Care assistants lift, turn and steady people all day, and many end up with a bad lower back. Care homes and hospitals want a powered hip exoskeleton that helps the wearer straighten up under a load. It must also let them walk, crouch and sit between lifts. We sell to them from a catalogue of care aids, so one size must suit most staff, and a carer must be able to put it on alone. It is used indoors at 5 to 40 °C, among splashes, sweat and door frames. The wearer holds the load; the device carries none.

We are a small maker with assembly benches, a machine shop, sheet-metal work and a sewing room. Outside firms supply castings, composites, moulded and printed plastics, tube work, plating, circuit boards and cable sets.

| Need | Target or limit |
|---|---|
| Yearly volume | 200 |
| Help at each hip | 15 N m peak, 4.5 N m lasting |
| Hip speed | at least 150°/s |
| Hip swing | at least 115° forward, 25° back |
| Leg to the side | at least 25° out, 10° in |
| Wearer's hips | up to 390 mm wide at the joints |
| Girths | hips 950 to 1,100 mm, waist 750 to 950 mm, thighs 480 to 570 mm |
| Width, depth as worn | at most 540 mm, 360 mm |
| Mass | at most 4 kg |
| Work on one charge | 3 hours |
| Putting on | alone, within 2 minutes |
| Splash and dust | IP54 (IEC 60529) |
| Safety | ISO 13482; the wearer can stop it, and it stays off until rearmed |
| Cost | €5,000 a set to make; €15,000 for all tooling |

**Design reasoning**

**What 15 N m does to the body**

The thighs are held 224 mm below the hip axis, so each takes 15,000 / 224 = 67 N. The trunk needs two holds: the pelvis at 81 mm above the axis and the waist at 214 mm. Moments about the pelvis give the waist 134 × 305 / 132.7, about 308 N. The pelvis takes the sum, 442 N. The drive's lasting torque of 5.4 N m gives 36% of these loads. I add 100 N sideways on a thigh, for a stumble.

A chest bar 400 mm up would cut the waist's 308 N to 134 × 305 / 319 = 128 N. It needs a tall frame that follows a bending spine, and shoulder straps to hold it up. With 4 kg and two minutes to dress, I stop at the waist and accept the higher force.

**A drive beside each hip**

One motor behind the back would need a differential and a transmission round each hip, as the legs move separately. I put a drive beside each hip instead, where (540 − 390) / 2 = 75 mm is free on each side. An in-line motor with a planetary gearhead of this torque is longer than that. I use a flat frameless motor, 50 mm across, and a short-cup strain wave reducer 11 mm long. The drive is 45 mm thick, with a still shield taking 3.9 mm more toward the wearer.

The ratio is 80. At 70% efficiency the motor gives 15 / (80 × 0.7) = 0.27 N m at peak, just over its lasting 0.25 N m. A ratio of 50 would ask 0.43 N m and heat the winding 2.6 times as much. At 180°/s the motor turns at 2,400 rpm. The reducer, not the motor, sets the lasting 5.4 N m.

One crossed roller bearing, 50 × 61 × 5 mm, carries the output. The sideways push tilts it with 100 N × 224 mm = 22.4 N m, which counts as 2 × 22.4 / 0.0555 = 0.8 kN on its 55.5 mm pitch. With the pushes themselves that makes about 0.9 kN, against a rating of 4.5 kN. There is no brake, so the wearer can move with the power off.

The controller limits the swing to 130° forward and 30° back. Behind it, a dog on the output meets hard rubber pads 2° past each end.

**Carrying the load round the back**

A 6.35 mm plate of aluminium 7075-T6 is the backbone of each drive. One tongue enters a bridge behind the pelvis, the other an arch behind the waist. Each arm of the arch takes 154 N, acting 129 mm above its mouth: 19.9 N m on a 25 × 6.35 mm tongue, or 30 MPa. At the cross screw 2.05 mm of thickness is left, and even with no load yet passed to the arm that makes 80 MPa. A web out to 46 mm radius joins the tongues. At its roots and at the holes I expect about 150 MPa, still to be tested.

Bridge and arch are hollow nylon shells. Their pieces are bonded over aluminium tubes, 25 mm across with 4 mm walls, where they meet. A bent metal tube would be stiffer, but it needs welded sockets for the tongues and separate covers. The shell is socket, skin and cable duct in one. The arms have 6 mm walls and are solid round the tongues: with 2 mm walls I estimate them good for only 316 N, against 308 at every lift. Over the arch's tube the wall is 4.3 mm, as the aluminium carries the load there.

The supports are 6 mm ABS sheet, curved hot. Of 4 mm sheet, the sacral plate would hold about 490 N against 442, and the back support 400 N against 308. Foam pads and belts with hook and loop do the fitting, so nobody has to thread a buckle.

**Letting the leg go sideways**

A passive hinge 60 mm below the hip axis turns 45° out and 20° in. At each end the sideways push bears on a rubber buffer 12.5 mm from the pin: 100 × 164 / 12.5 = 1.3 kN, or 10 MPa on 18 × 7 mm.

The thigh plate is worst at its lower screw hole: 100 N × 124 mm on 20.5 × 3.42 mm gives 310 MPa. Aluminium 7075-T6 yields near 500 MPa. Carbon laminate would save mass, but it needs lay-up moulds and hand work for two handed shapes. The cost aim decides for sheet that is cut and rolled.

**Three hours within 360 mm**

Six lithium cells of 1.5 Ah hold 22.2 × 1.5 = 33 Wh, which is 3.3 hours at a mean draw of 10 W. Both hips at peak take an estimated 169 W, or 9.4 A from an empty pack at 18 V. That is near the 10 A fuse for an estimate, so the controller is to hold the sum under 9.5 A.

The pack is 125 mm long and lies across the back, in a housing 74 mm deep. Turned fore and aft it would need about 129 mm and bring the whole to some 380 mm, over the limit.

All electronics stay on the trunk side, so no wire crosses a moving joint. One six-core cable runs through the bridge to each drive. A thin rod through the hollow rotor shaft brings the hip angle to a potentiometer. The stop key breaks a closed loop; a latch then keeps the drives off until the power key is pressed.

**Making two hundred a year**

The covers and frames are eight large handed shapes. Steel moulds for them would spend the €15,000 several times over, so they are printed in PA12 powder, which also allows sockets and ducts inside. Only the rubber keys are moulded, in small cavities.

Bearing and gear seats need round, true faces, so those pieces are turned or milled with their related seats in one set-up, or held in a collet for the second end. Most flat pieces are laser-cut; plain foam pads are die-cut. The chassis is milled all round after cutting, because its edges carry load. One chassis serves both sides, turned over.

Motors, reducers, bearings, seals, connectors, cells and screws are bought.

**Order of building, and getting back in**

The harnesses go through the bridge before its halves are bonded. Each drive is plugged in, closed and slid onto the bridge against a foam gasket, then held by a cross screw. The arch slides over both remaining tongues. Rear housing, main board and battery bay follow, then thigh links, supports and belts.

For service the pack slides out sideways, the main board is reached from below, and the outer covers come off with three screws each. To take a drive out, the belt anchors and the arch come off first.

**Check against the brief**

- Peak 15 N m: to be tested. The motor reaches it by the sum above; the reducer's peak rating has still to be confirmed. Plastic loaded at every lift should hold about twice its load, as a break would take the help away with a person in the wearer's arms. Strength in bending goes with thickness squared, so I estimate the sacral plate good for 490 × 2.25 = 1,100 N against 442 and the back support for 400 × 2.25 = 900 N against 308. The arms' walls double their section, which makes about 316 × 2 = 630 N against 308. The bridge's 2 mm walls, under the pelvis's 442 N, are still to be worked out. First samples must be loaded and cycled, and the bridge sockets, the arms' seats on their tube and the motor flanges inspected.
- Lasting 4.5 N m: 5.4 N m by the reducer's rating; heat to be tested.
- Speed: laid out for 180°/s; to be tested.
- Hip swing: met, 130° and 30°.
- Leg sideways: about 30° and 13° estimated from the hinge's 45° and 20°; to be tested on wearers.
- Hip width: 390 mm between the shields, with nothing left for tolerances. At belt height the padding stands 356 mm apart; 390 mm there would take 17 mm of the 18 mm of foam a side, more than it can give. The widest wearers must be measured there and the drives set further apart to suit; the width limit leaves 52 mm for it.
- Girths: 890 to 1,140, 700 to 990 and 460 to 590 mm by layout; to be tried on.
- Width and depth: width met, about 488 of 540 mm. Depth is about 325 mm on the hips drawn, 960 mm round; at 1,100 mm the belt can come up to 70 mm further forward, past 360 mm. The housing must then get up to 35 mm shallower, which takes a flatter pack.
- Mass: to be weighed. My budget was 3.1 kg; the pieces add up to about 3.75 kg, of which the thicker arms and supports take 0.3 kg.
- Three hours: to be tested. A new, full pack gives 3.3 hours at an assumed mean of 10 W, which leaves little for ageing: at 90% of capacity, only 3 hours. Unless the measured draw is lower, larger cells must go in.
- Putting on, ISO 13482 (after a risk assessment) and the stop with its rearming: to be tested.
- IP54: missed as drawn. The open drains and sound holes, 2.5 and 3 mm wide, let in the 1 mm test wire; the sound holes need a membrane, and the drains need plugs that come out for draining.
- 5 to 40 °C: to be tested. I expect the motor driver at 124 °C of its 125 °C if peak current lasts in 45 °C air, so peaks must stay short. A thermistor beside the driver makes the controller ease the torque down from 105 °C, to the lasting 5.4 N m at 115 °C, where the driver makes only 0.36² = 13% of its peak heat. This is to keep the help from cutting out in mid-lift; on hot days it shortens the peaks.
- Gear alignment: 0.02 mm by root sum, but 0.05 mm with every size at its limit, so the seats are measured on every piece.
- Volume: the processes suit 200 a year.
- Cost and tooling: not costed yet; both need quotes before release. Printed shells, sheet thigh plates and a shared chassis serve them.

design.py (build123d, millimetres) builds the pieces and their assembly, and ends with product, the parts list, where each made piece names the folder of its shop programs. Its other words: bodies: what moves as one, the first standing still; joins: how the copies of a body hold; joints: a tree, each at 0 in the pose drawn; stops: copies that meet at the end of a range; couples: gears, screws, belts and cables; cables: drawn only; order: each copy with the way it comes from, and how far; show: about six seconds of the product at work; stands: false if it is held, hung or bolted down; yearly: how many are made in a year; spec: the ratings, loads, sizes and flows of such a product; drives: what moves each axis; tolerances: datums, sizes and fits that matter, by piece. Part 1 of 4:

FILE: design.py
"""Powered lumbar support exoskeleton: two hip drives, a bridge and an arch behind the back, two thigh links, belts."""
import functools
import math

from build123d import *


# ---- Stance. A drive's own axes: X forward, Y up, Z outward from its inner face.
HIP_HEIGHT = 273.6  # above the lower edge of the cuffs
PELVIS_WIDTH = 390  # between the hip shields
SHIELD_D, SHIELD_T, SHIELD_GAP = 80, 2.6, 1.3  # each stands still between the wearer and the turning output
SLIDE_D, SLIDE_T, SLIDE_BORE, SLIDE_FLATS, SLIDE_PLAY, SLIDE_BOSS_H = 60, 1, 26, 22, 0.4, 0.8  # the hip's push goes through this ring to the plain part of the output's face
DRIVE_Y = PELVIS_WIDTH / 2 + SHIELD_T + SHIELD_GAP
FLEXION, EXTENSION = 130, 30
ABDUCTION, ADDUCTION = 45, 20  # at the thigh hinge; the leg itself gets 30 out and 13 in
HIP_POSE, THIGH_POSE = -5.5, -4

# ---- Drive covers
DRIVE_D, DRIVE_T, STUB_BLEND = 104, 45, 16
COVER_WALL, COVER_Z, COVER_FLOOR, COVER_SPLIT, COVER_BORE = 2, 11, 12.6, 13, 77
REBATE_H, REBATE_PLAY, WEEP_D, WEEP_Z, WEEP_ANGLES = 2, 0.2, 3, 17, (270, 305)  # the covers lap all round, and drain upright and stooped
MOUTH_LIP, MOUTH_LAND, MOUTH_T, MOUTH_SINK, MOUTH_GASKET_T, MOUTH_GRIP = 1.1, 4, 2, 1.4, 3, 0.4  # each frame squeezes a gasket by a third into its stub
WIPER_D, WIPER_T, WIPER_GRIP = 83, 0.5, 0.4
FOOT_R, FOOT_W, FOOT_H, FOOT_ANGLE, FOOT_SPAN, FOOT_SEAT = 43.5, 9, 4.6, 139, 96, 2.2  # the shield's foot stands where the lug never comes
DOME = [(29, DRIVE_T), (36, 44.4), (43, 42.6), (48, 39.4), (51, 34.5), (DRIVE_D / 2, 28)]  # radius, height
DISC_D, DISC_T = 56, 0.8
SEAM = 0.3
KEY_L, KEY_W, KEY_CROWN, KEY_R, KEY_ANGLE, KEY_TILTS = 29, 11, 90, 42, 67, (12, 26)
KEY_H, KEY_LIP, KEY_LIP_T, KEY_SKIN, KEY_NUB, KEY_NUB_Z, KEY_GAP, KEY_PLAY = 5.6, 1.2, 1, 1.2, 1.5, 0.2, 0.3, 0.2  # from the underside of the lip
DOT_D, DOT_H, DOT_PITCH = 3, 0.9, 6  # on the stop key
LAMP_Y, LAMP_WINDOW = 8.7, 5  # a lamp shines through the smoked face disc
KNOCK_R, KNOCK_D, KNOCK_GAP = 23, 6, 0.4
COVER_SCREW_R, COVER_SCREW_S, COVER_SCREW_ASIDE, COVER_SCREW_Z, COVER_BOSS = 44.5, 55, 8, 15, 9

# ---- Frames. Rows: distance from the hip axis, two edges across, two edges outward, fullness.
FRAME_Z, FRAME_WALL, ARM_WALL = 23, 2, 6
BRIDGE_ANGLE, BRIDGE_SEAM, BRIDGE_LEAD, BRIDGE_DEPTH, BRIDGE_SWEEP = 156, 64, 14, 114, 172
BRIDGE_SECTIONS = [(0, 38, 46), (15, 40, 47), (30, 43, 47), (45, 44, 46), (58, 42, 43), (70, 37, 37), (81, 34, 34), (90, 33, 33)]  # degrees round the bend, thickness, height
BRIDGE_STUB = [(26, -33, 38, 13, 41, 2.2), (34, -31, 37, 12, 41.6, 2.2), (44, -26.5, 31, 8.5, 42, 2.1), (54, -23.8, 25.5, 5, 42, 2), (BRIDGE_SEAM - SEAM, -23, 23, 4, 42, 2)]
ARM_ANGLE, ARM_SEAM, ARM_OFFSET, ARM_LEAD = 115, 85, 18.5, 70
ARM_STUB = [(18, -2, 45, 12, 42, 3.4), (35, -2, 45.5, 11.6, 41.8, 3.4), (52, -1, 42.5, 10.4, 40.6, 3.1), (69, -0.4, 39.5, 9.5, 38.7, 2.8), (ARM_SEAM - SEAM, 0, 37, 9, 37, 2.6)]
ARM_SECTIONS = [(37, 28, 2.6), (38.5, 28, 2.6), (40, 28, 2.6), (42, 28, 2.6), (43, 28, 2.5), (43, 29, 2.4), (41, 30, 2.3), (38, 32, 2.1), (35, 33.5, 2), (34, 34, 2), (34, 34, 2)]  # width, thickness, fullness
ARM_REACH, ARM_TURN, YOKE_W, YOKE_D = 80, 85, 76, 34  # the arch behind the back
BRIDGE_SCREW_S, ARM_SCREW_S = 77, 105
BRIDGE_SKINS, ARM_SKINS = (4, 8), (7, 7)  # walls of a tongue's socket, on its outer and its inner face
CROSS_SEAT, CROSS_HOLE, SLEEVE_D, SLEEVE_L = 5.5, 4.3, 5.5, 5.2  # wall under the heads of a cross screw and of its sleeve nut
ANCHOR_BRIDGE_S, ANCHOR_ARM_S, ANCHOR_W, ANCHOR_T, RIVET_D, RIVET_HEAD = 70, 120, 16, 1.9, 3, (5.2, 1.8)
CORE_D, CORE_WALL, BRIDGE_CORE_L, ARCH_CORE_L, CORE_PLAY, LEAD_IN = 25, 4, 130, 140, 0.4, 1.2
POD_SCREW_Y, SACRAL_SCREW_Y, ARCH_SCREW_Y, ARCH_SCREW_SEAT, HARNESS_SLOT = 55, 30, (20, 54), 16, (28, 12)

# ---- Chassis
CHASSIS_T, CHASSIS_R, CHASSIS_BORE, EAR_R, CHASSIS_ROOT = 6.35, 37, 54.4, 4.5, 5
WEB_R, WEB_FROM = 46, 90  # the web between the tongues, as large as lets the outer cover's rim pass: radius, first angle
CHASSIS_Z = 19.8
CHASSIS_TOP = CHASSIS_Z + CHASSIS_T
BRIDGE_TONGUE_W, BRIDGE_TONGUE_L, ARM_TONGUE_W, ARM_TONGUE_L, TONGUE_PLAY = 33, 32, 25, 65, 0.4
WINDOW_W, WINDOWS = 11, ((134, 20),)  # lightening of the arm's tongue, where it bends least: distance from the hip axis, length
MAIN_PCD, DOWEL_D, DOWEL_L, DOWEL_GRIP, DOWEL_PLAY = 62, 3, 12, 0.01, 0.2

# ---- Hip stops, under the covers: a dog opposite the lug meets a pad a little past each end of the range
DOG_R, DOG_ANGLE, DOG_Z, DOG_TOP, DOG_RING_BORE, DOG_RING_D, DOG_ROOT = 49.2, 14, 13.6, 19.2, 70, 76, 2.5
STOP_R, STOP_W, STOP_T, STOP_ARC, STOP_SCREW_ANGLES, STOP_PAST = 44, 10.6, 6.35, 33, (15.5, 27), 2
BUFFER_L, BUFFER_T, DOVETAIL_NECK, DOVETAIL_W, DOVETAIL_H, DOVETAIL_GRIP = 5, 6, 4, 6, 2.5, 0.2
STOP_ANGLES = (90 - EXTENSION - DOG_ANGLE / 2 - STOP_PAST, 90 + FLEXION + DOG_ANGLE / 2 + STOP_PAST)

# ---- Reducer and output
RATIO = 80
PILOT_PLAY, BOND, STATOR_BOND, ROTOR_BOND = 0.01, 0.02, 0.05, 0.03  # play of the motor's pilot and of the bonded seats; the other seats have their nominal sizes, and their fits stand under tolerances
SPLINE_D, SPLINE_W, SPLINE_PCD, PITCH_D, REDUCER_L = 50, 4.5, 44, 35.56, 11  # short-cup strain wave set, size 14
FLEX_Z, FLEX_BOSS_D, FLEX_BOSS_T, FLEX_BORE, FLEX_PCD, WAVE_T = 5.5, 23, 2.6, 11, 17, 4
SPLINE_Z = FLEX_Z + REDUCER_L - SPLINE_W
WAVE_Z, SPLINE_TOP = SPLINE_Z + 0.2, SPLINE_Z + SPLINE_W
BAFFLE_T, BAFFLE_H, BAFFLE_STEP, BAFFLE_HUB, BAFFLE_GAP = 0.8, 2.8, 36.2, 37.8, 0.2  # the grease shield
ROLLER_BORE, ROLLER_D, ROLLER_W, ROLLER_Z = 50, 61, 5, 5  # slim crossed roller bearing
OUTPUT_D, OUTPUT_FLOOR, OUTPUT_RELIEF, OUTPUT_PCD, OUTPUT_SINK, OUTPUT_RIM = 74, 1.7, 58, 67, 3.6, 8.5
ROLLER_TOP, NIP = ROLLER_Z + ROLLER_W, 0.2  # the pieces that clamp a ring of the bearing stay so far apart
OUTPUT_H, GEAR_Z, OUTER_RING_Z = ROLLER_TOP - NIP, ROLLER_Z + NIP, OUTPUT_RIM + NIP
INNER_RING_D, INNER_RING_BORE, INNER_RING_T, INNER_RING_PCD = 53.5, 37, 2.66, 45
OUTER_RING_BORE, OUTER_RING_TOP, RING_DOWEL_D, RING_DOWEL_L, RING_DOWEL_IN = 57.2, 14.3, 2.5, 6, 4
GEAR_BORE, GEAR_SHOULDER, GEAR_FLANGE_D, GEAR_FLANGE_T = 37.5, 53.8, 69, 5
SEAL_BORE, SEAL_D, SEAL_W, SEAL_GRIP, LIP_GRIP = 55, 61, 3, 0.2, 0.5  # lip seal without a spring; its grip in the seat and on the track
SEAL_Z = OUTER_RING_TOP - SEAL_W
BALL_BORE, BALL_D, BALL_W, BALL_SHOULDER, BALL_RELIEF = 5, 8, 2.5, 5.8, 6.8  # miniature ball bearing MR85
PILOT_TOP = FLEX_Z + 1.8

# ---- Motor
STATOR_D, STATOR_L, STATOR_BORE, WINDING_H, STATOR_RIM, STATOR_Z = 50, 8, 35, 4, 1.6, 23.7
ROTOR_D, ROTOR_BORE, ROTOR_L, SLOTS, POLES = 33.8, 26, 12, 18, 20
ROTOR_Z = STATOR_Z - (ROTOR_L - STATOR_L) / 2
MOTOR_D, MOTOR_Z, MOTOR_FLANGE_D, MOTOR_FLANGE_T, MOTOR_SINK = 54, 17.7, 71, 4.5, 3.1
MOTOR_MOUTH, MOTOR_SHOULDER, CAP_Z, MOTOR_TOP = 51, 48.6, 36, 39.4
TOP_BORE, TOP_D, TOP_W, TOP_SHOULDER, TOP_RELIEF = 6, 10, 3, 6.9, 8.8  # miniature ball bearing MR106: bonded against both its shoulders, it takes the reducer's thrust both ways
UPPER_BALL_Z, PRELOAD_H, PRELOAD_FREE = CAP_Z - 0.3, 1, 1.8  # a wave spring under the lower bearing, which floats, preloads the two
SPOKE_W, SPOKE_ANGLES, WINDOW_Z = 10, (90, 210, 330), 35.4
HALL_R, HALL_T, HALL_PAD_H, HALL_RELIEF_R, HALL_RELIEF_W, HALL_RELIEF_H = 21.1, 1.2, 2.5, 20.6, 6.35, 1.5
SHAFT_COLLAR, SHAFT_NECK, SHAFT_BORE, SHAFT_SEAT_TOP = 27.5, 8, 3.3, WAVE_Z + 16
SHAFT_FOOT, SHAFT_HEAD = PILOT_TOP - BALL_W, UPPER_BALL_Z + TOP_W
ROD_D, ROD_FOOT, ROD_SHOULDER, ROD_TOP, ROD_FLAT, ROD_PLAY = 2.5, 1, 2.8, 42.2, 0.5, 0.05
ROD_HEAD_D, ROD_HEAD_L, ROD_FLAT_L = 3.5, 2.8, 2.3  # the potentiometer takes a D shaft of 3.5, 3 over the flat

# ---- Boards in the drive
PAD_T = 0.5
DRIVER_D, DRIVER_BORE, DRIVER_T, DRIVER_SCREW_R, DRIVER_NOTCH = 93, 55.5, 1.2, 32, 11
DRIVER_Z = CHASSIS_TOP + MOTOR_FLANGE_T + PAD_T
SWITCH_W, SWITCH_H = 6, 4.3
THERMISTOR_SIZE, THERMISTOR_ANGLE = (1.6, 0.8, 0.8), 240  # beside the motor's bridge
SENSOR_D, SENSOR_T, SENSOR_SCREW_R, POT_W, POT_H, POT_ROTOR_D = 34, 0.8, 13, 11, 2.1, 5

# ---- Sockets on the boards, low latching ones: pitch, poles. Their mouths look along -Y
HARNESS_PINS, POWER_PINS, HALL_PINS, SIGNAL_PINS = (2, 6), (2, 4), (1.5, 6), (1.5, 4)
SOCKET_H, PLUG_OUT, PLUG_GRIP = 2, 1.5, 0.04
HARNESS_SOCKET_R, LEAD_SOCKET_R, LEAD_SOCKET_ANGLE, ANGLE_SOCKET_ANGLE, SENSOR_SOCKET_R = 41, 37.2, 29, 302, 12
HARNESS_D, HARNESS_OUT, HARNESS_PAST = 4.5, 9.8, 5  # it enters the bridge so far outside the tongue, and turns in so far past its tip
MAIN_HARNESS_Y, MAIN_EDGE_Y, MAIN_ELECTRODE_X = 24.5, 46, -13

# ---- Thigh link. Its axes: X along the hinge pin, Y up, Z outward.
HINGE_R, HINGE_Z, PIN_D, PIN_PLAY, PIN_THREAD, PIN_DRILL = 60, 5, 6, 0.02, 7.2, 8.5
LUG_W, LUG_SHOULDER, LUG_ROOT = 18.8, -47, 5
CLAW_BACK, CLAW_REACH, CLAW_TIP, CLAW_THROATS, CLAW_ROOT, CLAW_CROWN = 7, 16.5, 1.5, (7.5, 5.5), 3.3, 5  # the lug ends in a tail and a horn, between which the shoe's roof swings
HINGE_BUFFER_AT, HINGE_BUFFER_W, HINGE_BUFFER_L, HINGE_BUFFER_T = 12.5, 18, 7, 1.5  # hard rubber on each of them, so far from the pin
BUSH_D, BUSH_L, BUSH_FLANGE_D, BUSH_FLANGE_T = 8, 6, 12, 1
SHOE_W, SHOE_T, SHOE_L, SHOE_GAP, SHOE_END_W, SHOE_TAPER, SHOE_NOSE, SHOE_END_Z = 37, 13, 58, 21, 29, 40, 50, -0.5
SHOE_FLOOR, SHOE_CORNER, ROOF_END, ROOF_T, SHOE_THREAD, SHOE_DRILL = 8.6, 2.6, 17.8, 3, 6, 7.3
PIN_L = SHOE_GAP + 2 * (BUSH_L - BUSH_FLANGE_T) + 0.4  # the heads of its two screws stand just off the bushes
PLATE_T, BAR_W, BAR_TOP, PLATE_SCREWS, PLATE_PLAY = 3.42, 25, 19.5, (26, 40), 0.3
CUFF_TOP, CUFF_H, CUFF_START, CUFF_R, CUFF_ANGLE, CUFF_BLEND, CUFF_CORNER = 129, 70, 17, 65, 105, 14, 6
SLOT_X, SLOT_W, SLOT_L, SLOT_END = 4.5, 4, 54, 4
STRAP_W, STRAP_T, STRAP_BACK_R, STRAP_ANGLE = 38, 1.5, 52, 126
TAIL_R, TAIL_END, TAIL_HOOK_W, TAIL_HOOK_ANGLE = 20, 60, 25, 55  # the tail is drawn back through the slot and hooks on the strap, for thighs of 460 to 590
CUFF_HOOK_W, CUFF_HOOK_Y, CUFF_HOOK_FROM, CUFF_HOOK_ANGLE = 38, 46, 56, 44
HOOK_T, HOOK_MARGIN = 1, 3  # hook tape; straps, belts and cushions have a loop face
STRAP_RIBS, RIB_GAP, RIB_DEPTH = 5, 1, 0.2
STRAP_DROPS = (9, 0, -20, 0, 0, 0, 0, 20, 0, -14, -7, -27)  # it sags behind the thigh and climbs to the front
CUFF_PAD_T, CUFF_PAD_H, CUFF_PAD_CORNER, CUFF_PAD_FROM, CUFF_PAD_ANGLE = 6, 94, 5, 38, 77

# ---- Belts. Ovals are the wearer's side of the padding: half width, side flat, front corner, its flat, front radius, back radius.
PELVIC_PAD_T, PELVIC_PAD_H, PELVIC_PAD_CORNER, WAIST_PAD_T, WAIST_PAD_H, WAIST_PAD_CORNER = 8, 100, 29, 6, 76, 12
BELT_T, BELT_W, PELVIC_BELT_Y, WAIST_BELT_W, WAIST_BELT_Y = 2, 50, 22, 64, -2
CUSHION_L, CUSHION_W, CUSHION_T, CUSHION_CORNER, CUSHION_HOLE = 126, 30, 10, 14, 10
PELVIS_OVAL, PELVIS_AT, PELVIS_TILT = (DRIVE_Y - HOOK_T - CUSHION_T - BELT_T - PELVIC_PAD_T, 20, (72, 64), 32, 100, 106), (-26, 75), 3
WAIST_OVAL, WAIST_AT, WAIST_TILT = (136, 16, (80, 55), 21, 110, 98), (-32, 181), 18
PELVIC_GAP, WAIST_GAP = (325, 385), (345, 435)  # from, to; with 60 of hook engaged they close on 890 to 1140 and on 700 to 990
TAB_T, TAB_CORNER, PELVIC_TAB, WAIST_TAB = 1.5, 5, (74, 460, 50, 22), (80, 495, 40, 6)  # from, to, height, middle; each spans its belt's gap
STITCH_IN, STITCH_W, BINDING_W, PANEL_SEAM = 2.5, 0.8, 9, 39  # seams of the tabs, of the pads' bound edges, and where the pelvic belt's front panel begins
STUD_X, STUD_Y, STUD_D, STUD_H, STUD_POST, STUD_SOCKET_D = 108, -30, 6, 1.5, 3, 9  # press studs hold the pelvic pad on the sacral plate
SUPPORT_T, SACRAL_W, SACRAL_H, BACK_W, BACK_H, BACK_Y, YOKE_Y, YOKE_Z = 6, 236, 84, 170, 112, 8, 34, 24
SUPPORT_CORNER, SEAT_T, SACRAL_T, BEAM_DROP, BEAM_H, BEAM_T = 16, 2.5, 6, 5, 25, 9
BAND_Y, BAND_W, BAND_T = 46, 9, 2
BELT_SCREW_X, PELVIC_SCREW_Y, BELT_HOLE, PAD_HOLE = 26, 10, 4.5, 14

# ---- Rear housing, about the middle of the bridge: X forward, Z up
POD_W, POD_EDGE, POD_WALL, POD_FLOOR, POD_FRONT = 144, 7, 2, -72, 22
POD_OUTLINE = [(-6, 25, 14), (-52, -14, 34), (-52, -48, 24), (-37, POD_FLOOR, 10), (POD_FRONT, POD_FLOOR, 10), (POD_FRONT, -12, 10)]  # x, z, radius
SADDLE_R, SADDLE_ANGLE, SPOT_FACE, POST_D, POD_SCREW_SEAT, SACRAL_SCREW_SEAT = 18.5, 32, 15.2, 12, 33.5, 24.5
GASKET_T, GASKET_L, GASKET_ANGLE, GASKET_WINDOW, GASKET_CORNER = 3, 42, 76, 46, 3  # the bridge squeezes it by a third
POD_SPLIT, BAY_SCREW_Z, BAY_SCREWS = -34, -46, [(x, y) for x in (-40, 13.5) for y in (-58, 58)]
BAY_LIP_T, BAY_LIP_H, BAY_LIP_PLAY, DRAIN_D, DRAINS_X = 1.2, 2.5, 0.25, 2.5, (-35.3, 12)
BUZZER_AT, SOUND_PITCH = (-22.5, -17.5), 3.8  # on the main board, over the free room behind the pack
MAIN_X, MAIN_Z, MAIN_W, MAIN_L, MAIN_T, MAIN_HOLES, MAIN_NOTCH = -17, -26, 58, 102, 1.6, (49, 93), (17, 36)
PACK_X, PACK_Y, PACK_W, PACK_H, PACK_L, PACK_WALL, PACK_PLAY, PACK_CORNER = -12.5, 5.5, 39, 31, 125, 1.5, 0.4, 4
PULL_W, PULL_L, PULL_T, PULL_Z, HOOD_Y, HOOD_WALL = 22, 16, 3, 23, 77, 2
GUIDE_X, GUIDE_W, GUIDE_H, GUIDE_L, GUIDE_PLAY = -13.5, 2, 1.2, 46, 0.6  # the rib that refuses a pack turned round; its groove leaves the cells room to swell
CELL_L, CELL_W, CELL_T, CELL_TAB, GUARD_W, GUARD_T, GUARD_Y = 50, 35, 8.5, 4, 30, 3, 5
LATCH_W, LATCH_ROOT, LATCH_BARB, LATCH_TIP, LATCH_PLAY, RIB_PLAY = 14, 48, 1.4, 76, 0.5, 0.4
PLUG_W, PLUG_H, PLUG_L, PLUG_Z, PLUG_PLAY, PLUG_FLOAT, DOCK_T = 26, 8, 8, 14, 0.4, 0.7, 3.2
PLUG_FLANGE, PLUG_FLANGE_T, PLUG_BARB, BLADE_PITCH, BLADE_L, PLUG_PIN_D, PLUG_PIN_L, PLUG_PIN_PITCH = 2, 1.5, 0.7, 4.5, 6, 2.5, 8.5, 20
VENT_AT, VENT_D, VENT_H, VENT_SHANK, VENT_L, VENT_PLAY = (-25.5, 1), 7, 1.5, 4.5, 5, 0.3
SOCKET_AT, SOCKET_D, ELECTRODE_D, ELECTRODE_AT, ELECTRODE_PITCH = (-32, -16), 8, 32, (-126, 154), 42

# ---- Fasteners: head diameter, head height, key. Every screw has a nylon locking patch on its thread
CAP_HEADS = {2.5: (4.5, 2.5, 2), 3: (5.5, 3, 2.5)}
BUTTON_HEADS = {2.5: (4.7, 1.4, 1.5), 3: (5.7, 1.65, 2), 4: (7.6, 2.2, 2.5)}
SUNK_HEADS = {2.5: (5.6, 1.55, 1.5)}
LARGE_WASHER, WAVE_WASHER = (4.3, 12, 1), (4.3, 9, 0.5)  # bore, outside, thickness

UP = (Align.CENTER, Align.CENTER, Align.MIN)
DOWN = (Align.CENTER, Align.CENTER, Align.MAX)


# ================================================================ Places

def polar(radius, angle, z=0):
    return Vector(radius * math.cos(math.radians(angle)), radius * math.sin(math.radians(angle)), z)


def circle_of(diameter, count, first=0):
    return [polar(diameter / 2, first + k * 360 / count) for k in range(count)]


def along(angle, distance, across=0, z=0):
    """A point on a frame that leaves the hip axis at that angle."""
    return polar(distance, angle, z) + polar(across, angle - 90)


def facing(origin, direction):
    return Location(Plane(origin, z_dir=direction))


def left(place):
    """The place on the wearer's left for a piece that is mirrored, or symmetric, about its own YZ plane."""
    p = Plane(place)
    flip = lambda v: Vector(v.X, -v.Y, v.Z)
    return Location(Plane(flip(p.origin), -flip(p.x_dir), flip(p.z_dir)))


def both(*places):
    return [*places, *map(left, places)]


def both_flat(*places):
    """The same for a flat piece, which is turned over for the left."""
    return [*places, *(left(place) * Rot(0, 180, 0) for place in places)]


def point(place, *xyz):
    return (place * Pos(*xyz)).position


def way(place, *xyz):
    return point(place, *xyz) - place.position


FLIP = Rot(180, 0, 0)
DRIVE = Location(Plane((0, -DRIVE_Y, HIP_HEIGHT), (1, 0, 0), (0, -1, 0)))
UNIT = DRIVE * Rot(0, 0, KEY_ANGLE)  # motor, gear housing and boards: keys on X, harness on Y
OUTPUT = DRIVE * Rot(0, 0, HIP_POSE)
HINGE = OUTPUT * Pos(0, -HINGE_R, HINGE_Z)
THIGH = HINGE * Rot(-THIGH_POSE, 0, 0)
PLATE = THIGH * Pos(0, 0, -SHOE_T / 2)
CUFF_BOTTOM = -CUFF_TOP - CUFF_H
BRIDGE_HALF = DRIVE_Y + FRAME_Z
BRIDGE = DRIVE * Location(Plane(along(BRIDGE_ANGLE, BRIDGE_SEAM, 0, FRAME_Z), polar(1, BRIDGE_ANGLE), (0, 0, -1)))
POD = Pos(point(BRIDGE, BRIDGE_LEAD + BRIDGE_DEPTH, 0, BRIDGE_HALF))
ARM = DRIVE * Location(Plane(along(ARM_ANGLE, ARM_SEAM, ARM_OFFSET, FRAME_Z), polar(1, ARM_ANGLE), (0, 0, -1)))
MOUTH = Plane.YZ.location  # across a frame at its seam, Z away from the drive
BRIDGE_MOUTH, ARM_MOUTH = (*BRIDGE_SECTIONS[0][:0:-1], 2), ARM_SECTIONS[0]  # width, thickness, fullness
STUB_ENDS = [(DRIVE.inverse() * frame * Pos(-SEAM, 0, 0) * MOUTH, mouth) for frame, mouth in ((BRIDGE, BRIDGE_MOUTH), (ARM, ARM_MOUTH))]
ROOF_FACES = (-ADDUCTION, SHOE_T / 2 - ROOF_T - HINGE_BUFFER_T), (ABDUCTION, SHOE_T / 2 + HINGE_BUFFER_T)  # of tail and horn: the shoe's swing, and their height over the pin in its axes
HINGE_BUFFERS = [Rot(-swing, 0, 0) * Pos(0, -HINGE_BUFFER_AT, height) * turn for (swing, height), turn in zip(ROOF_FACES, (Location(), FLIP))]
COVER_SCREWS = [polar(COVER_SCREW_R, KEY_ANGLE - 90), along(BRIDGE_ANGLE, COVER_SCREW_S, COVER_SCREW_ASIDE), along(ARM_ANGLE, COVER_SCREW_S + 8, ARM_OFFSET)]
ANCHOR_ENDS = [along(BRIDGE_ANGLE, ANCHOR_BRIDGE_S), along(ARM_ANGLE, ANCHOR_ARM_S, ARM_OFFSET)]
ANCHOR_L = (ANCHOR_ENDS[1] - ANCHOR_ENDS[0]).length
ANCHOR = DRIVE * Location(Plane((ANCHOR_ENDS[0] + ANCHOR_ENDS[1]) / 2, ANCHOR_ENDS[1] - ANCHOR_ENDS[0], (0, 0, 1)))
CROSS_SCREWS, SLEEVE_NUTS = ([facing(along(angle, s, across + end * side * (width / 2 + CROSS_SEAT), FRAME_Z), polar(end * side, angle - 90))
                              for angle, s, across, width, side in ((BRIDGE_ANGLE, BRIDGE_SCREW_S, 0, BRIDGE_TONGUE_W, -1), (ARM_ANGLE, ARM_SCREW_S, ARM_OFFSET, ARM_TONGUE_W, 1))]
                             for end in (1, -1))  # the nuts lie in the V between the frames, which no driver reaches
SPLINE_SCREWS, MAIN_SCREWS, FLEX_SCREWS, WAVE_SCREWS = circle_of(SPLINE_PCD, 6, 30), circle_of(MAIN_PCD, 6), circle_of(FLEX_PCD, 9, 90), circle_of(FLEX_PCD, 4)
OUTPUT_SCREWS, RING_SCREWS = circle_of(OUTPUT_PCD, 8, 22.5), circle_of(INNER_RING_PCD, 6)
MAIN_DOWEL, RING_DOWEL = polar(MAIN_PCD / 2, 270), polar(OUTPUT_PCD / 2, 90)
FOOT, FOOT_SCREWS = Rot(0, 0, FOOT_ANGLE - 90), [polar(FOOT_R, 90 + side * FOOT_SPAN / 2) for side in (1, -1)]
SHIELD = DRIVE * FOOT * Pos(0, 0, -SHIELD_GAP - SHIELD_T)
DRIVER_SCREWS, SENSOR_SCREWS = ([polar(radius, a) for a in SPOKE_ANGLES] for radius in (DRIVER_SCREW_R, SENSOR_SCREW_R))
SWITCHES = [Pos(side * (KEY_R - 0.5), 0, DRIVER_Z + DRIVER_T) * Rot(0, 0, 90) for side in (1, -1)]
STOPS = [Pos(0, 0, CHASSIS_Z - STOP_T / 2) * Rot(0, 0, angle) * turn for angle, turn in zip(STOP_ANGLES, (FLIP, Location()))]  # X along the pad's face, Y away from the dog
STOP_SCREWS = [polar(STOP_R, angle + side * more) for angle, side in zip(STOP_ANGLES, (-1, 1)) for more in STOP_SCREW_ANGLES]
PACK = POD * Pos(PACK_X, PACK_Y, POD_FLOOR + POD_WALL)
MAIN = POD * Pos(MAIN_X, 0, MAIN_Z) * FLIP  # parts and sockets look down into the open housing
GASKET_LEGS = [(SADDLE_R - GASKET_T, GASKET_ANGLE)]
GASKET = POD * Rot(0, 180 - GASKET_ANGLE / 2, 0) * Pos(0, 0, SADDLE_R - GASKET_T)
MAIN_SCREWS_AT = [Vector(x * MAIN_HOLES[0] / 2, y * MAIN_HOLES[1] / 2) for x in (-1, 1) for y in (-1, 1)]
DRIVER_SOCKETS = [Rot(0, 0, angle) * Pos(radius, 0, DRIVER_Z + DRIVER_T) * Rot(0, 0, turn) for radius, angle, turn in (
    (HARNESS_SOCKET_R, 90, 90), (LEAD_SOCKET_R, LEAD_SOCKET_ANGLE, 0), (LEAD_SOCKET_R, 180 - LEAD_SOCKET_ANGLE, 180), (LEAD_SOCKET_R, ANGLE_SOCKET_ANGLE, 0))]  # harness, phases, Hall, angle
SENSOR_SOCKET = Pos(0, -SENSOR_SOCKET_R, MOTOR_TOP + SENSOR_T)
MAIN_SOCKETS = [Pos(x, y, MAIN_T) * Rot(0, 0, turn) for x, y, turn in (
    (-MAIN_X, MAIN_HARNESS_Y, 0), (-MAIN_X, -MAIN_HARNESS_Y, 180), (PACK_X - MAIN_X, -MAIN_EDGE_Y, 0), (MAIN_ELECTRODE_X, MAIN_EDGE_Y, 180))]  # right, left, battery, electrodes
SOCKET = POD * Pos(SOCKET_AT[0], POD_W / 2, SOCKET_AT[1]) * Rot(-90, 0, 0)
VENT = Pos(VENT_AT[0], -POD_W / 2, VENT_AT[1]) * Rot(90, 0, 0)
ELECTRODES = [Pos(ELECTRODE_AT[0], k * ELECTRODE_PITCH, HIP_HEIGHT + ELECTRODE_AT[1]) * Rot(0, -90, 0) for k in (1, 0, -1)]
KEY_Z = DRIVER_Z + DRIVER_T + SWITCH_H + KEY_GAP + KEY_NUB - KEY_NUB_Z
KEYS = [Rot(0, 0, KEY_ANGLE + turn - 90) * Pos(0, KEY_R, KEY_Z) * Rot(-tilt, 0, 0) for turn, tilt in zip((0, 180), KEY_TILTS)]


# ================================================================ Bands: sheet that is rolled about Y, toward -Z

def leg_length(leg, out=0):
    """A leg is a flat's length, or a roll's radius at the underside and its angle; both negative, it rolls the other way."""
    return (leg[0] + out) * math.radians(leg[1]) if isinstance(leg, tuple) else leg


def walk(legs):
    place = Location()
    for leg in legs:
        place *= Pos(0, 0, -leg[0]) * Rot(0, leg[1], 0) * Pos(0, 0, leg[0]) if isinstance(leg, tuple) else Pos(leg, 0, 0)
    return place


def oval(half_width, side, corner, flat, front_r, back_r):
    """The legs of a belt, from the right side forward and round."""
    half = [side, corner, flat, (front_r, 90 - corner[1])]
    return [*half, 2 * (half_width + walk(half).position.Z), *half[::-1], (back_r, 90), 2 * (half_width - back_r), (back_r, 90)]


def stretch(legs, start, end, out):
    """Place and legs of a layer that lies so far out on an oval, between two distances along it."""
    before, inside, run = [], [], 0
    for leg in legs * 2:
        length = leg_length(leg)
        for into, low, high, grow in ((before, 0, start, 0), (inside, start, end, out)):
            share = (min(high, run + length) - max(low, run)) / length
            if share > 1e-6:
                into.append((leg[0] + grow, leg[1] * share) if isinstance(leg, tuple) else leg * share)
        run += length
    return walk(before) * Pos(0, 0, out), inside


def band(legs, thickness, height, corner=0, climbs=None, ribs=1):
    """A strip along the legs, with rounded corners or with ribs; on each leg it may climb along Y."""
    climbs = climbs or [0] * len(legs)
    with BuildPart() as strip:
        for k, leg in enumerate(legs):
            here, rolled = walk(legs[:k]) * Pos(0, sum(climbs[:k]), 0), isinstance(leg, tuple)
            for share in [n / 10 for n in range(11)] if climbs[k] else [0]:
                with BuildSketch(Plane(here * walk([(leg[0], leg[1] * share) if rolled else leg * share]) * Pos(0, climbs[k] * share, thickness / 2) * Rot(0, 90, 0))):
                    Rectangle(thickness, height)
                    if ribs > 1:
                        with Locations((-thickness / 2, 0)), GridLocations(0, height / ribs, 1, ribs - 1):
                            Rectangle(2 * RIB_DEPTH, RIB_GAP, mode=Mode.SUBTRACT)
            if climbs[k]:
                loft()
            elif rolled:
                revolve(axis=Axis(point(here, 0, 0, -leg[0]), (0, leg[1], 0)), revolution_arc=abs(leg[1]))
            else:
                extrude(amount=leg)
        if corner:
            tips = [point(end, 0, side * height / 2, thickness / 2) for end in (Location(), walk(legs)) for side in (1, -1)]
            fillet([strip.edges().sort_by_distance(tip)[0] for tip in tips], corner)
    return strip.part


def belt_layers(sizes, at, tilt, pad_t, gap, tab, support_w, pad_gap=None):
    """Place and legs of the padding, the webbing, the hook tape, the closing tab and the support behind them.
    The padding is open with the webbing, or over pad_gap: between the ends of two legs."""
    legs = oval(*sizes)
    home = Pos(at[0], 0, HIP_HEIGHT + at[1]) * Rot(0, tilt, 0) * Pos(0, -sizes[0], 0) * Rot(90, 0, 0)
    upto = lambda k: sum(map(leg_length, legs[:k]))
    girth, back, face = upto(12), upto(10) + legs[10] / 2, pad_t + BELT_T
    pad_ends = [upto(k) for k in pad_gap] if pad_gap else gap
    spans = {"pad": (pad_ends[1], girth + pad_ends[0], 0), "belt": (gap[1], girth + gap[0], pad_t), "hook": (tab[0] + HOOK_MARGIN, tab[1] - HOOK_MARGIN, face), "tab": (tab[0], tab[1], face + HOOK_T),
             "support": (back - support_w / 2, back + support_w / 2, face), "back": (back, back + 1, face), "seam": (PANEL_SEAM, PANEL_SEAM + STITCH_W, face - RIB_DEPTH),
             "stud": (back + STUD_X, back + STUD_X + 1, face)}
    return {name: (home * place, inside) for name, span in spans.items() for place, inside in [stretch(legs, *span)]}


PELVIS = belt_layers(PELVIS_OVAL, PELVIS_AT, PELVIS_TILT, PELVIC_PAD_T, PELVIC_GAP, PELVIC_TAB, SACRAL_W, pad_gap=(3, 6))
WAIST = belt_layers(WAIST_OVAL, WAIST_AT, WAIST_TILT, WAIST_PAD_T, WAIST_GAP, WAIST_TAB, BACK_W)
SACRUM, BACK = PELVIS["back"][0], WAIST["back"][0]  # X across, Y up, Z rearward from the webbing
YOKE = BACK * Pos(0, YOKE_Y, YOKE_Z)
STUDS = both(PELVIS["stud"][0] * Pos(0, STUD_Y, 0))
TAIL_BACK_R, STRAP_FRONT_R = STRAP_BACK_R - HOOK_T, CUFF_R + PLATE_T + HOOK_T
TAIL_SWING, STRAP_BACK = TAIL_BACK_R - TAIL_R, STRAP_FRONT_R + CUFF_R + PLATE_T - 2 * STRAP_BACK_R
TAIL_ANGLE = math.acos((STRAP_BACK_R - PLATE_T - TAIL_R) / TAIL_SWING)
SLOT_BAR = SLOT_X - SLOT_W / 2 + BAR_W / 2
STRAP_TAIL = [(-TAIL_BACK_R, -TAIL_END), STRAP_BACK, (-TAIL_BACK_R, math.degrees(TAIL_ANGLE) - 90), (-TAIL_R, -math.degrees(TAIL_ANGLE)), SLOT_BAR + TAIL_SWING * math.sin(TAIL_ANGLE)]
STRAP_LEGS = [*STRAP_TAIL, (PLATE_T / 2, 180), SLOT_BAR, (STRAP_BACK_R, 90), STRAP_BACK, (STRAP_BACK_R, 90), BAR_W / 2 + CUFF_START, (STRAP_FRONT_R, STRAP_ANGLE)]
STRAP = PLATE * Pos(SLOT_X - SLOT_W / 2, CUFF_BOTTOM + SLOT_END + SLOT_W / 2 + STRAP_W / 2, 0) * FLIP * Pos(0, -sum(STRAP_DROPS[:5]), 0) * walk(STRAP_TAIL).inverse()
TAIL_HOOK = STRAP * Pos(0, STRAP_DROPS[0] / 2, 0) * walk([(-TAIL_BACK_R, -TAIL_END / 2)]) * FLIP
CUFF_HOOK = PLATE * Pos(0, CUFF_BOTTOM + CUFF_HOOK_Y, 0) * walk([CUFF_START, (CUFF_R, CUFF_HOOK_FROM + CUFF_HOOK_ANGLE / 2)]) * Pos(0, 0, PLATE_T)
BELT_SCREWS = [back * Pos(x, y, 0) * FLIP for back, y in ((SACRUM, PELVIC_BELT_Y + PELVIC_SCREW_Y), (BACK, WAIST_BELT_Y)) for x in (BELT_SCREW_X, -BELT_SCREW_X)]
CUFF_LEGS, CUFF_PAD_LEGS = [BAR_W / 2 + CUFF_START, (CUFF_R, CUFF_ANGLE)], [(CUFF_R - CUFF_PAD_T, CUFF_PAD_ANGLE)]
CUFF_PAD = PLATE * Pos(0, -CUFF_TOP - CUFF_H / 2, 0) * walk([CUFF_START, (CUFF_R, CUFF_PAD_FROM)]) * Pos(0, 0, -CUFF_PAD_T)


# ================================================================ Skin

def section(plane, width, height, fullness=2):
    """An oval outline: 2 is an ellipse, 3 is fuller."""
    swell = lambda v: math.copysign(abs(v) ** (2 / fullness), v)
    turns = [math.atan2(math.copysign(abs(math.sin(t)) ** (fullness / 2), math.sin(t)), math.copysign(abs(math.cos(t)) ** (fullness / 2), math.cos(t))) for t in (math.radians(18 * k - 90) for k in range(20))]
    points = [plane.from_local_coords((width / 2 * swell(math.cos(t)), height / 2 * swell(math.sin(t)))) for t in turns]
    return Face(Wire([Edge.make_spline(points, periodic=True, parameters=list(range(21)))]))


def stub(angle, rows, wall):
    """The flare from the drive into a frame; with a wall, the room in it."""
    faces = []
    for k, (s, n0, n1, z0, z1, fullness) in enumerate(rows):
        past = 1 if wall and k == len(rows) - 1 else 0
        plane = Plane(along(angle, s + past, (n0 + n1) / 2, (z0 + z1) / 2), polar(1, angle + 90), polar(1, angle))
        faces.append(section(plane, n1 - n0 - 2 * wall, z1 - z0 - 2 * wall, fullness))
    return Solid.make_loft([face.outer_wire() for face in faces])


def puck(wall):
    """The domed barrel of the drive; with a wall, the room in it."""
    crown = Edge.make_spline([Vector(r, z) for r, z in DOME], tangents=[(1, 0), (0, -1)])
    points = [crown @ (k / 6) + (crown % (k / 6)).rotate(Axis.Z, -90) * wall for k in range(7)]
    rim, floor = DRIVE_D / 2 - wall, COVER_Z + (COVER_FLOOR - COVER_Z) * wall / COVER_WALL
    with BuildPart() as barrel:
        with BuildSketch(Plane.XZ.rotated((0, 0, 270))):
            with BuildLine():
                Spline(points, tangents=[(1, 0), (0, -1)])
                Polyline(points[-1], (rim, floor + (0 if wall else 1)), *([] if wall else [(rim - 1, floor)]), (0, floor), (0, DRIVE_T - wall), points[0])
            make_face()
        revolve(axis=Axis.Z)
    return barrel.part


@functools.cache
def drive_body(wall=0):
    parts = puck(wall), stub(ARM_ANGLE, ARM_STUB, wall), stub(BRIDGE_ANGLE, BRIDGE_STUB, wall)
    with BuildPart() as body:
        for part in parts:
            add(part)
        if not wall:
            fillet([edge for edge in new_edges(*parts, combined=body.part) if (edge @ 0.5).Z > DOME[-1][1] + 2], STUB_BLEND)
    return body.part


def sector(inner, outer, first, last):
    """A piece of a ring, between two angles."""
    with BuildSketch() as ring:
        with BuildLine():
            for radius in (inner, outer):
                CenterArc((0, 0), radius, first, last - first)
            for angle in (first, last):
                Line(polar(inner, angle), polar(outer, angle))
        make_face()
    return ring.sketch


def tongues(play=0):
    """The two tongues of the chassis, which are the cores of the frames."""
    with BuildSketch() as outline:
        for angle, across, length, width in ((BRIDGE_ANGLE, 0, BRIDGE_SEAM + BRIDGE_TONGUE_L, BRIDGE_TONGUE_W), (ARM_ANGLE, ARM_OFFSET, ARM_SEAM + ARM_TONGUE_L, ARM_TONGUE_W)):
            with Locations(along(angle, length / 2, across)):
                RectangleRounded(length + play, width + play, 4, rotation=angle)
    return outline.sketch


def mouth_outline(mouth, inside):
    """A frame's oval at its seam, so far inside its skin, as twelve arcs."""
    width, thickness, fullness = mouth
    edge = section(Plane.XY, width - 2 * inside, thickness - 2 * inside, fullness).edge()
    with BuildSketch() as outline:
        with BuildLine():
            for k in range(12):
                ThreePointArc(*(edge @ ((k + share) / 12) for share in (0, 0.5, 1)))
        make_face()
    return outline.sketch


def mouth_ring(mouth):
    """The land on which a gasket bears."""
    with BuildSketch() as ring:
        add(mouth_outline(mouth, 0.7))
        add(mouth_outline(mouth, MOUTH_LAND), mode=Mode.SUBTRACT)
    return ring.sketch


def stub_lands():
    with BuildPart() as lands:
        for end, mouth in STUB_ENDS:
            extrude(end * Pos(0, 0, -MOUTH_SINK) * mouth_ring(mouth), MOUTH_T, dir=way(end, 0, 0, -1))
    return lands.part


@functools.cache
def cover_shell():
    """Both covers as one, with the seat of a gasket in each stub."""
    with BuildPart() as shell:
        add(drive_body())
        add(drive_body(COVER_WALL), mode=Mode.SUBTRACT)
        add(stub_lands())
        for end, mouth in STUB_ENDS:
            extrude(end * Pos(0, 0, -MOUTH_SINK) * mouth_outline(mouth, MOUTH_LIP), 2 * MOUTH_SINK, dir=way(end, 0, 0, 1), mode=Mode.SUBTRACT)
    return shell.part


def lap(wall, height, short):
    """What lies so far inside the skin where the covers meet, raised by height."""
    level = drive_body(wall).split(Plane.XY.offset(COVER_SPLIT), Keep.BOTTOM).faces().filter_by(Plane.XY).group_by(Axis.Z)[-1]
    with BuildPart() as prism:
        for face in level:
            extrude(face, height, dir=(0, 0, 1))
        with Locations([end * Pos(0, 0, -MOUTH_SINK - MOUTH_T - short) for end, _ in STUB_ENDS]):
            Box(DRIVE_D / 2, DRIVE_T, 10, align=UP, mode=Mode.SUBTRACT)
    return prism.part


def make_bridge_gasket():
    """Closed-cell foam that hugs the tongue; the harness lies in its notch."""
    with BuildPart() as gasket:
        add(mouth_gasket(BRIDGE_MOUTH, BRIDGE_TONGUE_W))
        with BuildSketch():
            with Locations((0, -HARNESS_OUT / 2)):
                SlotCenterToCenter(HARNESS_OUT, HARNESS_D + 0.5, rotation=90)
        extrude(amount=MOUTH_GASKET_T, mode=Mode.SUBTRACT)
    return gasket.part


def make_arm_gasket():
    return mouth_gasket(ARM_MOUTH, ARM_TONGUE_W)


def mouth_gasket(mouth, tongue_w):
    with BuildPart() as gasket:
        with BuildSketch():
            add(mouth_outline(mouth, MOUTH_LIP + REBATE_PLAY))
            Rectangle(tongue_w - MOUTH_GRIP, CHASSIS_T - MOUTH_GRIP, mode=Mode.SUBTRACT)
        extrude(amount=MOUTH_GASKET_T)
    return gasket.part


@functools.cache
def make_outer_cover():
    with BuildPart() as cover:
        add(cover_shell())
        split(bisect_by=Plane.XY.offset(COVER_SPLIT))
        extrude(Plane.XY.offset(COVER_SPLIT) * tongues(1), CHASSIS_TOP - COVER_SPLIT, mode=Mode.SUBTRACT)
        add(lap(COVER_WALL / 2, REBATE_H + REBATE_PLAY, REBATE_PLAY), mode=Mode.SUBTRACT)
        with Locations([facing(polar(DRIVE_D / 2, angle, WEEP_Z), polar(1, angle)) for angle in WEEP_ANGLES]):  # drains
            Cylinder(WEEP_D / 2, 3 * COVER_WALL, mode=Mode.SUBTRACT)
        with Locations([spot + Vector(0, 0, CHASSIS_TOP) for spot in COVER_SCREWS]):  # bosses with heat-set inserts
            bosses = Cylinder(COVER_BOSS / 2 - 0.5, DRIVE_T, align=UP, mode=Mode.PRIVATE)
        add(bosses & drive_body(COVER_WALL / 2))
        with Locations([spot + Vector(0, 0, CHASSIS_TOP) for spot in COVER_SCREWS]):
            Cylinder(2, 6, align=UP, mode=Mode.SUBTRACT)
        with Locations([polar(KNOCK_R, KEY_ANGLE + angle, MOTOR_TOP + KNOCK_GAP) for angle in SPOKE_ANGLES]):  # a knock lands on the motor's cap, not on the sensor
            Cylinder(KNOCK_D / 2, DRIVE_T - COVER_WALL / 2 - MOTOR_TOP - KNOCK_GAP, align=UP)
        with Locations((0, 0, DRIVE_T)):
            Cylinder(DISC_D / 2 + 0.2, DISC_T, align=DOWN, mode=Mode.SUBTRACT)
        with BuildSketch(Plane.XY.offset(DRIVE_T)):  # window of the lamp
            with Locations(polar(LAMP_Y, KEY_ANGLE + 90)):
                Circle(LAMP_WINDOW / 2)
        extrude(amount=-COVER_WALL - 1, mode=Mode.SUBTRACT)
        for key in KEYS:
            seat = Plane(key * Pos(0, 0, KEY_LIP_T))
            with BuildSketch(seat):
                SlotOverall(KEY_L + 2 * KEY_LIP, KEY_W + 2 * KEY_LIP)
            frame = extrude(amount=KEY_H, mode=Mode.PRIVATE)
            add(frame & drive_body(COVER_WALL / 2))
            with BuildSketch(seat):
                SlotOverall(KEY_L + 2 * KEY_PLAY, KEY_W + 2 * KEY_PLAY)
            extrude(amount=2 * KEY_H, mode=Mode.SUBTRACT)
            with BuildSketch(seat):
                SlotOverall(KEY_L + 2 * KEY_LIP + 0.4, KEY_W + 2 * KEY_LIP + 0.4)
            extrude(amount=-KEY_LIP_T - 0.5, mode=Mode.SUBTRACT)
    return cover.part


def shield_foot():
    with BuildSketch() as foot:
        SlotArc(Edge.make_circle(FOOT_R, start_angle=90 - FOOT_SPAN / 2, end_angle=90 + FOOT_SPAN / 2), FOOT_W)
    return foot.sketch

@functools.cache
def make_inner_cover():
    foot = FOOT * Pos(0, 0, FOOT_H - SHIELD_T - SHIELD_GAP)
    with BuildPart() as cover:
        add(cover_shell())
        split(bisect_by=Plane.XY.offset(COVER_SPLIT), keep=Keep.BOTTOM)
        add(lap(COVER_WALL / 2 + REBATE_PLAY, REBATE_H, 2 * REBATE_PLAY) - lap(COVER_WALL, REBATE_H, 0))
        under_tongues = extrude(Plane.XY.offset(COVER_SPLIT) * tongues(1 - 2 * REBATE_PLAY), CHASSIS_Z - COVER_SPLIT, dir=(0, 0, 1), mode=Mode.PRIVATE)
        add(stub_lands() & under_tongues)  # the lands go on where the outer cover has to pass the tongues
        with Locations((0, 0, COVER_FLOOR)):  # the wiper's seat
            Cylinder(WIPER_D / 2 + 0.5, COVER_FLOOR - COVER_Z - 0.2, align=DOWN)
        extrude(foot * shield_foot(), COVER_FLOOR - foot.position.Z, dir=(0, 0, 1))
        with Locations([foot * Pos(spot) for spot in FOOT_SCREWS]):
            Cylinder(2, 6, align=UP, mode=Mode.SUBTRACT)
        with Locations(COVER_SCREWS):
            bosses = Cylinder(COVER_BOSS / 2, CHASSIS_Z, align=UP, mode=Mode.PRIVATE)
        add(bosses & drive_body(COVER_WALL / 2))
        with Locations(COVER_SCREWS):
            Cylinder(3.1, COVER_SCREW_Z, align=UP, mode=Mode.SUBTRACT)
            Hole(1.7, DRIVE_T)
        Hole(COVER_BORE / 2)
    return cover.part


def slide_key(play=0):
    """The boss whose two flats keep the slide ring from turning."""
    with BuildSketch() as boss:
        Circle((SLIDE_BORE - play) / 2)
        Rectangle(SLIDE_FLATS - play, 2 * SLIDE_BORE, mode=Mode.INTERSECT)
    return boss.sketch


def make_slide_ring():
    with BuildPart() as ring:
        with BuildSketch():
            Circle(SLIDE_D / 2)
            add(slide_key(), mode=Mode.SUBTRACT)
        extrude(amount=SLIDE_T)
    return ring.part


def make_hip_shield():
    with BuildPart() as shield:
        Cylinder(SHIELD_D / 2, SHIELD_T, align=UP)
        extrude(shield_foot(), FOOT_H, dir=(0, 0, 1))
        extrude(slide_key(SLIDE_PLAY), SHIELD_T + SLIDE_BOSS_H, dir=(0, 0, 1))
        fillet(shield.faces().sort_by(Axis.Z)[0].edges(), SHIELD_T / 2)
        with Locations([Pos(spot) * FLIP for spot in FOOT_SCREWS]):
            CounterBoreHole(1.7, 3.1, FOOT_SEAT)
    return shield.part


def make_output_wiper():
    """It closes the gap between the inner cover and the turning ring against sweat and lint."""
    with BuildPart() as wiper:
        Cylinder(WIPER_D / 2, WIPER_T, align=UP)
        Hole((OUTPUT_D - WIPER_GRIP) / 2)
        with Locations((0, -COVER_SCREW_R)):  # room for a boss of the cover
            Hole(COVER_BOSS / 2 + 0.2)
    return wiper.part


def make_face_disc():
    with BuildPart() as disc:
        Cylinder(DISC_D / 2, DISC_T, align=UP)
    return disc.part


def key_crown(inside=0):
    """The key above its underside; so far inside its skin, the hollow."""
    with BuildPart() as crown:
        with BuildSketch():
            SlotOverall(KEY_L - 2 * inside, KEY_W - 2 * inside)
        extrude(amount=KEY_H)
        with Locations((0, 0, KEY_H - KEY_CROWN)):
            Cylinder(KEY_CROWN - inside, KEY_L, rotation=(90, 0, 0), mode=Mode.INTERSECT)
    return crown.part


def make_key():
    """A hollow rubber cap: its skin gives, and the nub under it presses the switch."""
    with BuildPart() as key:
        add(key_crown())
        fillet(key.faces().sort_by(Axis.Z)[-1].edges(), 1.2)
        with BuildSketch():
            SlotOverall(KEY_L + 2 * KEY_LIP, KEY_W + 2 * KEY_LIP)
        extrude(amount=KEY_LIP_T)
        add(key_crown(KEY_SKIN), mode=Mode.SUBTRACT)
        with Locations((0, 0, KEY_NUB_Z)):
            Cylinder(KEY_NUB, KEY_H - KEY_NUB_Z - KEY_SKIN / 2, align=UP)
            Sphere(KEY_NUB, arc_size2=0, align=DOWN)
    return key.part


def make_stop_key():
    """Three dots tell it from the others by touch."""
    with BuildPart() as key:
        add(make_key())
        with Locations([(x, 0, KEY_H - KEY_CROWN + math.sqrt(KEY_CROWN ** 2 - x ** 2) + DOT_H - DOT_D / 2) for x in (-DOT_PITCH, 0, DOT_PITCH)]):
            Sphere(DOT_D / 2, arc_size1=0, align=UP)
    return key.part


def bridge_station(angle):
    """Point and heading of the bridge's centre line, so far round its bend."""
    sin, cos = math.sin(math.radians(angle)), math.cos(math.radians(angle))
    return (BRIDGE_LEAD + BRIDGE_DEPTH * sin, 0, BRIDGE_SWEEP * (1 - cos)), (BRIDGE_DEPTH * cos, 0, BRIDGE_SWEEP * sin)


def bridge_body(wall=0):
    """Half of the bridge from its seam: X rearward, Y up, Z toward the spine."""
    stations = [((SEAM - bool(wall), 0, 0), (1, 0, 0), *BRIDGE_SECTIONS[0][1:])]
    stations += [(*bridge_station(angle), thick, high) for angle, thick, high in (BRIDGE_SECTIONS[:-1] if wall else BRIDGE_SECTIONS)]
    if not wall:
        stations += [((BRIDGE_LEAD + BRIDGE_DEPTH, 0, z), (0, 0, 1), *BRIDGE_SECTIONS[-1][1:]) for z in ((BRIDGE_SWEEP + BRIDGE_HALF) / 2, BRIDGE_HALF - SEAM / 2)]
    return Solid.make_loft([section(Plane(at, (0, -1, 0), heading), high - 2 * wall, thick - 2 * wall).outer_wire() for at, heading, thick, high in stations])


def socket_web(outside, place, width, length, skins, anchor_s):
    """The web across a frame's mouth that takes the tongue, and the post under the belt anchor."""
    with BuildPart() as web:
        with Locations(place * Pos(SEAM, 0, (skins[1] - skins[0]) / 2)):
            Box(length + 2.5, 2 * width, CHASSIS_T + TONGUE_PLAY + sum(skins), align=(Align.MIN, Align.CENTER, Align.CENTER))
        add(outside, mode=Mode.INTERSECT)
        with Locations(place * Pos(anchor_s, 0, 0)):
            Cylinder(4.5, FRAME_Z - ANCHOR_T, align=UP)
    return web.part


def socket_cuts(place, width, length, screw_s, anchor_s, nut_side):
    with BuildPart() as cuts:
        with Locations(place * Pos(length + 0.5, 0, 0)):
            Box(length + 5, width + TONGUE_PLAY, CHASSIS_T + TONGUE_PLAY, align=(Align.MAX, Align.CENTER, Align.CENTER))
        for s, more in ((SEAM - 0.1, 2 * LEAD_IN + 0.2), (SEAM + LEAD_IN, 0)):  # lead-in
            with BuildSketch(Plane(place * Plane.YZ.offset(s).location)):
                Rectangle(width + TONGUE_PLAY + more, CHASSIS_T + TONGUE_PLAY + more)
        loft()
        with Locations(place * Pos(anchor_s, 0, 0)):
            Cylinder(2.25, FRAME_Z, align=UP)
        for side in (1, -1):
            with Locations(place * Pos(screw_s, side * (width / 2 + CROSS_SEAT), 0) * Rot(-90 * side, 0, 0)):
                Cylinder(4.2, 5, align=UP)
                Cylinder(SLEEVE_D / 2 if side == nut_side else 2.25, CROSS_SEAT + 1, align=DOWN)
    return cuts.part


def core_lead_in(place):
    """The cone at the mouth of a core's seat, which runs in along Z."""
    with BuildPart() as cone:
        with Locations(place * Pos(0, 0, -0.5)):
            Cone((CORE_D + CORE_PLAY) / 2 + LEAD_IN + 0.5, (CORE_D + CORE_PLAY) / 2 - 0.5, LEAD_IN + 1, align=UP)
    return cone.part


@functools.cache
def make_bridge_half():
    middle = BRIDGE.inverse() * POD
    with BuildPart() as half:
        add(bridge_body())
        add(bridge_body(FRAME_WALL), mode=Mode.SUBTRACT)
        add(socket_web(bridge_body(1), Location(), BRIDGE_TONGUE_W, BRIDGE_TONGUE_L, BRIDGE_SKINS, ANCHOR_BRIDGE_S - BRIDGE_SEAM))
        extrude(MOUTH * Pos(0, 0, SEAM) * mouth_ring(BRIDGE_MOUTH), MOUTH_T, dir=(1, 0, 0))
        add(socket_cuts(Location(), BRIDGE_TONGUE_W, BRIDGE_TONGUE_L, BRIDGE_SCREW_S - BRIDGE_SEAM, ANCHOR_BRIDGE_S - BRIDGE_SEAM, 1), mode=Mode.SUBTRACT)
        add(core_lead_in(middle * Rot(90, 0, 0) * Pos(0, 0, SEAM / 2)), mode=Mode.SUBTRACT)
        with Locations(middle * Rot(90, 0, 0)):  # seat of the core
            Cylinder((CORE_D + CORE_PLAY) / 2, BRIDGE_CORE_L / 2 + 0.5, align=UP, mode=Mode.SUBTRACT)
            Cylinder(CORE_D / 2 - CORE_WALL, BRIDGE_CORE_L / 2 + 15, align=UP, mode=Mode.SUBTRACT)
        with Locations(middle * Pos(0, -POD_SCREW_Y, 0) * Rot(0, -90, 0), middle * Pos(0, -SACRAL_SCREW_Y, 0) * Rot(0, 90, 0)):
            Cylinder(2.25, CORE_D, align=UP, mode=Mode.SUBTRACT)
            with Locations((0, 0, SPOT_FACE)):
                Cylinder(POST_D / 2 + 0.6, 3, align=UP, mode=Mode.SUBTRACT)
        with BuildSketch(Plane(middle)):  # way of the harness
            SlotOverall(*HARNESS_SLOT, rotation=90)
        extrude(amount=-CORE_D, mode=Mode.SUBTRACT)
    return half.part


ARM_END = point(YOKE, YOKE_W / 2 + SEAM / 2, 0, 0)
ARM_CHORD = Location(Plane(ARM.position, way(ARM, 0, 1, 0).cross(ARM_END - ARM.position), ARM_END - ARM.position)) * Rot(0, -10, 0)  # an arm's own axes: Z from end to end, aslant for the printer's room


def arm_body(wall=0):
    across, rising, inward = way(ARM, 0, 1, 0), way(ARM, 1, 0, 0), Vector(0, 1, 0)
    bend_from, bend_to = point(ARM, ARM_LEAD, 0, 0), point(YOKE, ARCH_CORE_L / 2 - 8, 0, 0)
    bend = Edge.make_bezier(bend_from, bend_from + rising * ARM_REACH, bend_to - inward * ARM_TURN, bend_to)
    count = len(ARM_SECTIONS) - 4
    stations = [(point(ARM, s, 0, 0), rising) for s in (SEAM - bool(wall), ARM_LEAD / 2)] + [(bend @ (k / count), bend % (k / count)) for k in range(count + 1)] + [(ARM_END, inward)]
    faces = [section(Plane(at, across - heading * across.dot(heading), heading), wide - 2 * wall, thick - 2 * wall, fullness) for (at, heading), (wide, thick, fullness) in zip(stations, ARM_SECTIONS)]
    return Solid.make_loft([(ARM_CHORD.inverse() * face).outer_wire() for face in faces])


@functools.cache
def make_trunk_arm():
    mouth, yoke = ARM_CHORD.inverse() * ARM, ARM_CHORD.inverse() * YOKE
    with BuildPart() as arm:
        add(arm_body())
        add(arm_body(ARM_WALL).split(Plane(yoke * Pos(ARCH_CORE_L / 2 + 3, 0, 0) * Rot(0, 90, 0))), mode=Mode.SUBTRACT)
        add(socket_web(arm_body(1), mouth, ARM_TONGUE_W, ARM_TONGUE_L, ARM_SKINS, ANCHOR_ARM_S - ARM_SEAM))
        extrude(mouth * MOUTH * Pos(0, 0, SEAM) * mouth_ring(ARM_MOUTH), MOUTH_T, dir=way(mouth, 1, 0, 0))
        add(socket_cuts(mouth, ARM_TONGUE_W, ARM_TONGUE_L, ARM_SCREW_S - ARM_SEAM, ANCHOR_ARM_S - ARM_SEAM, -1), mode=Mode.SUBTRACT)
        add(core_lead_in(yoke * Rot(0, 90, 0) * Pos(0, 0, (YOKE_W + SEAM) / 2)), mode=Mode.SUBTRACT)
        with Locations(yoke * Rot(0, 90, 0)):  # seat of the core
            Cylinder((CORE_D + CORE_PLAY) / 2, ARCH_CORE_L / 2 + 0.5, align=UP, mode=Mode.SUBTRACT)
            Cylinder(CORE_D / 2 - CORE_WALL, ARCH_CORE_L / 2 + 12, align=UP, mode=Mode.SUBTRACT)
        with Locations(yoke * Pos(ARCH_SCREW_Y[1], 0, ARCH_SCREW_SEAT)):
            Cylinder(4.8, 5, align=UP, mode=Mode.SUBTRACT)
            Cylinder(2.25, 6, align=DOWN, mode=Mode.SUBTRACT)
    return arm.part


def mirrored(piece):
    with BuildPart() as other:
        add(piece)
        mirror(about=Plane.YZ, mode=Mode.REPLACE)
    return other.part


def make_left_outer_cover():
    return mirrored(make_outer_cover())


def make_left_inner_cover():
    return mirrored(make_inner_cover())


def make_left_bridge_half():
    return mirrored(make_bridge_half())


def make_left_trunk_arm():
    return mirrored(make_trunk_arm())


# ================================================================ Thigh link

def shoe_side():
    """The shoe seen along its pin: Y, Z."""
    head = SHOE_T / 2
    with BuildSketch() as side:
        with BuildLine():
            Polyline((0, head), (-SHOE_TAPER, head), (-SHOE_L, SHOE_END_Z), (-SHOE_L, -head), (0, -head))
            CenterArc((0, 0), head, -90, 180)
        make_face()
        fillet(side.vertices().sort_by_distance((-SHOE_TAPER, head))[0], 20)
    return side.sketch


def shoe_nose():
    """The curve on which each flank runs in toward the bar."""
    return Edge.make_tangent_arc((SHOE_W / 2, -SHOE_NOSE), (0, -1), (SHOE_END_W / 2, -SHOE_L))
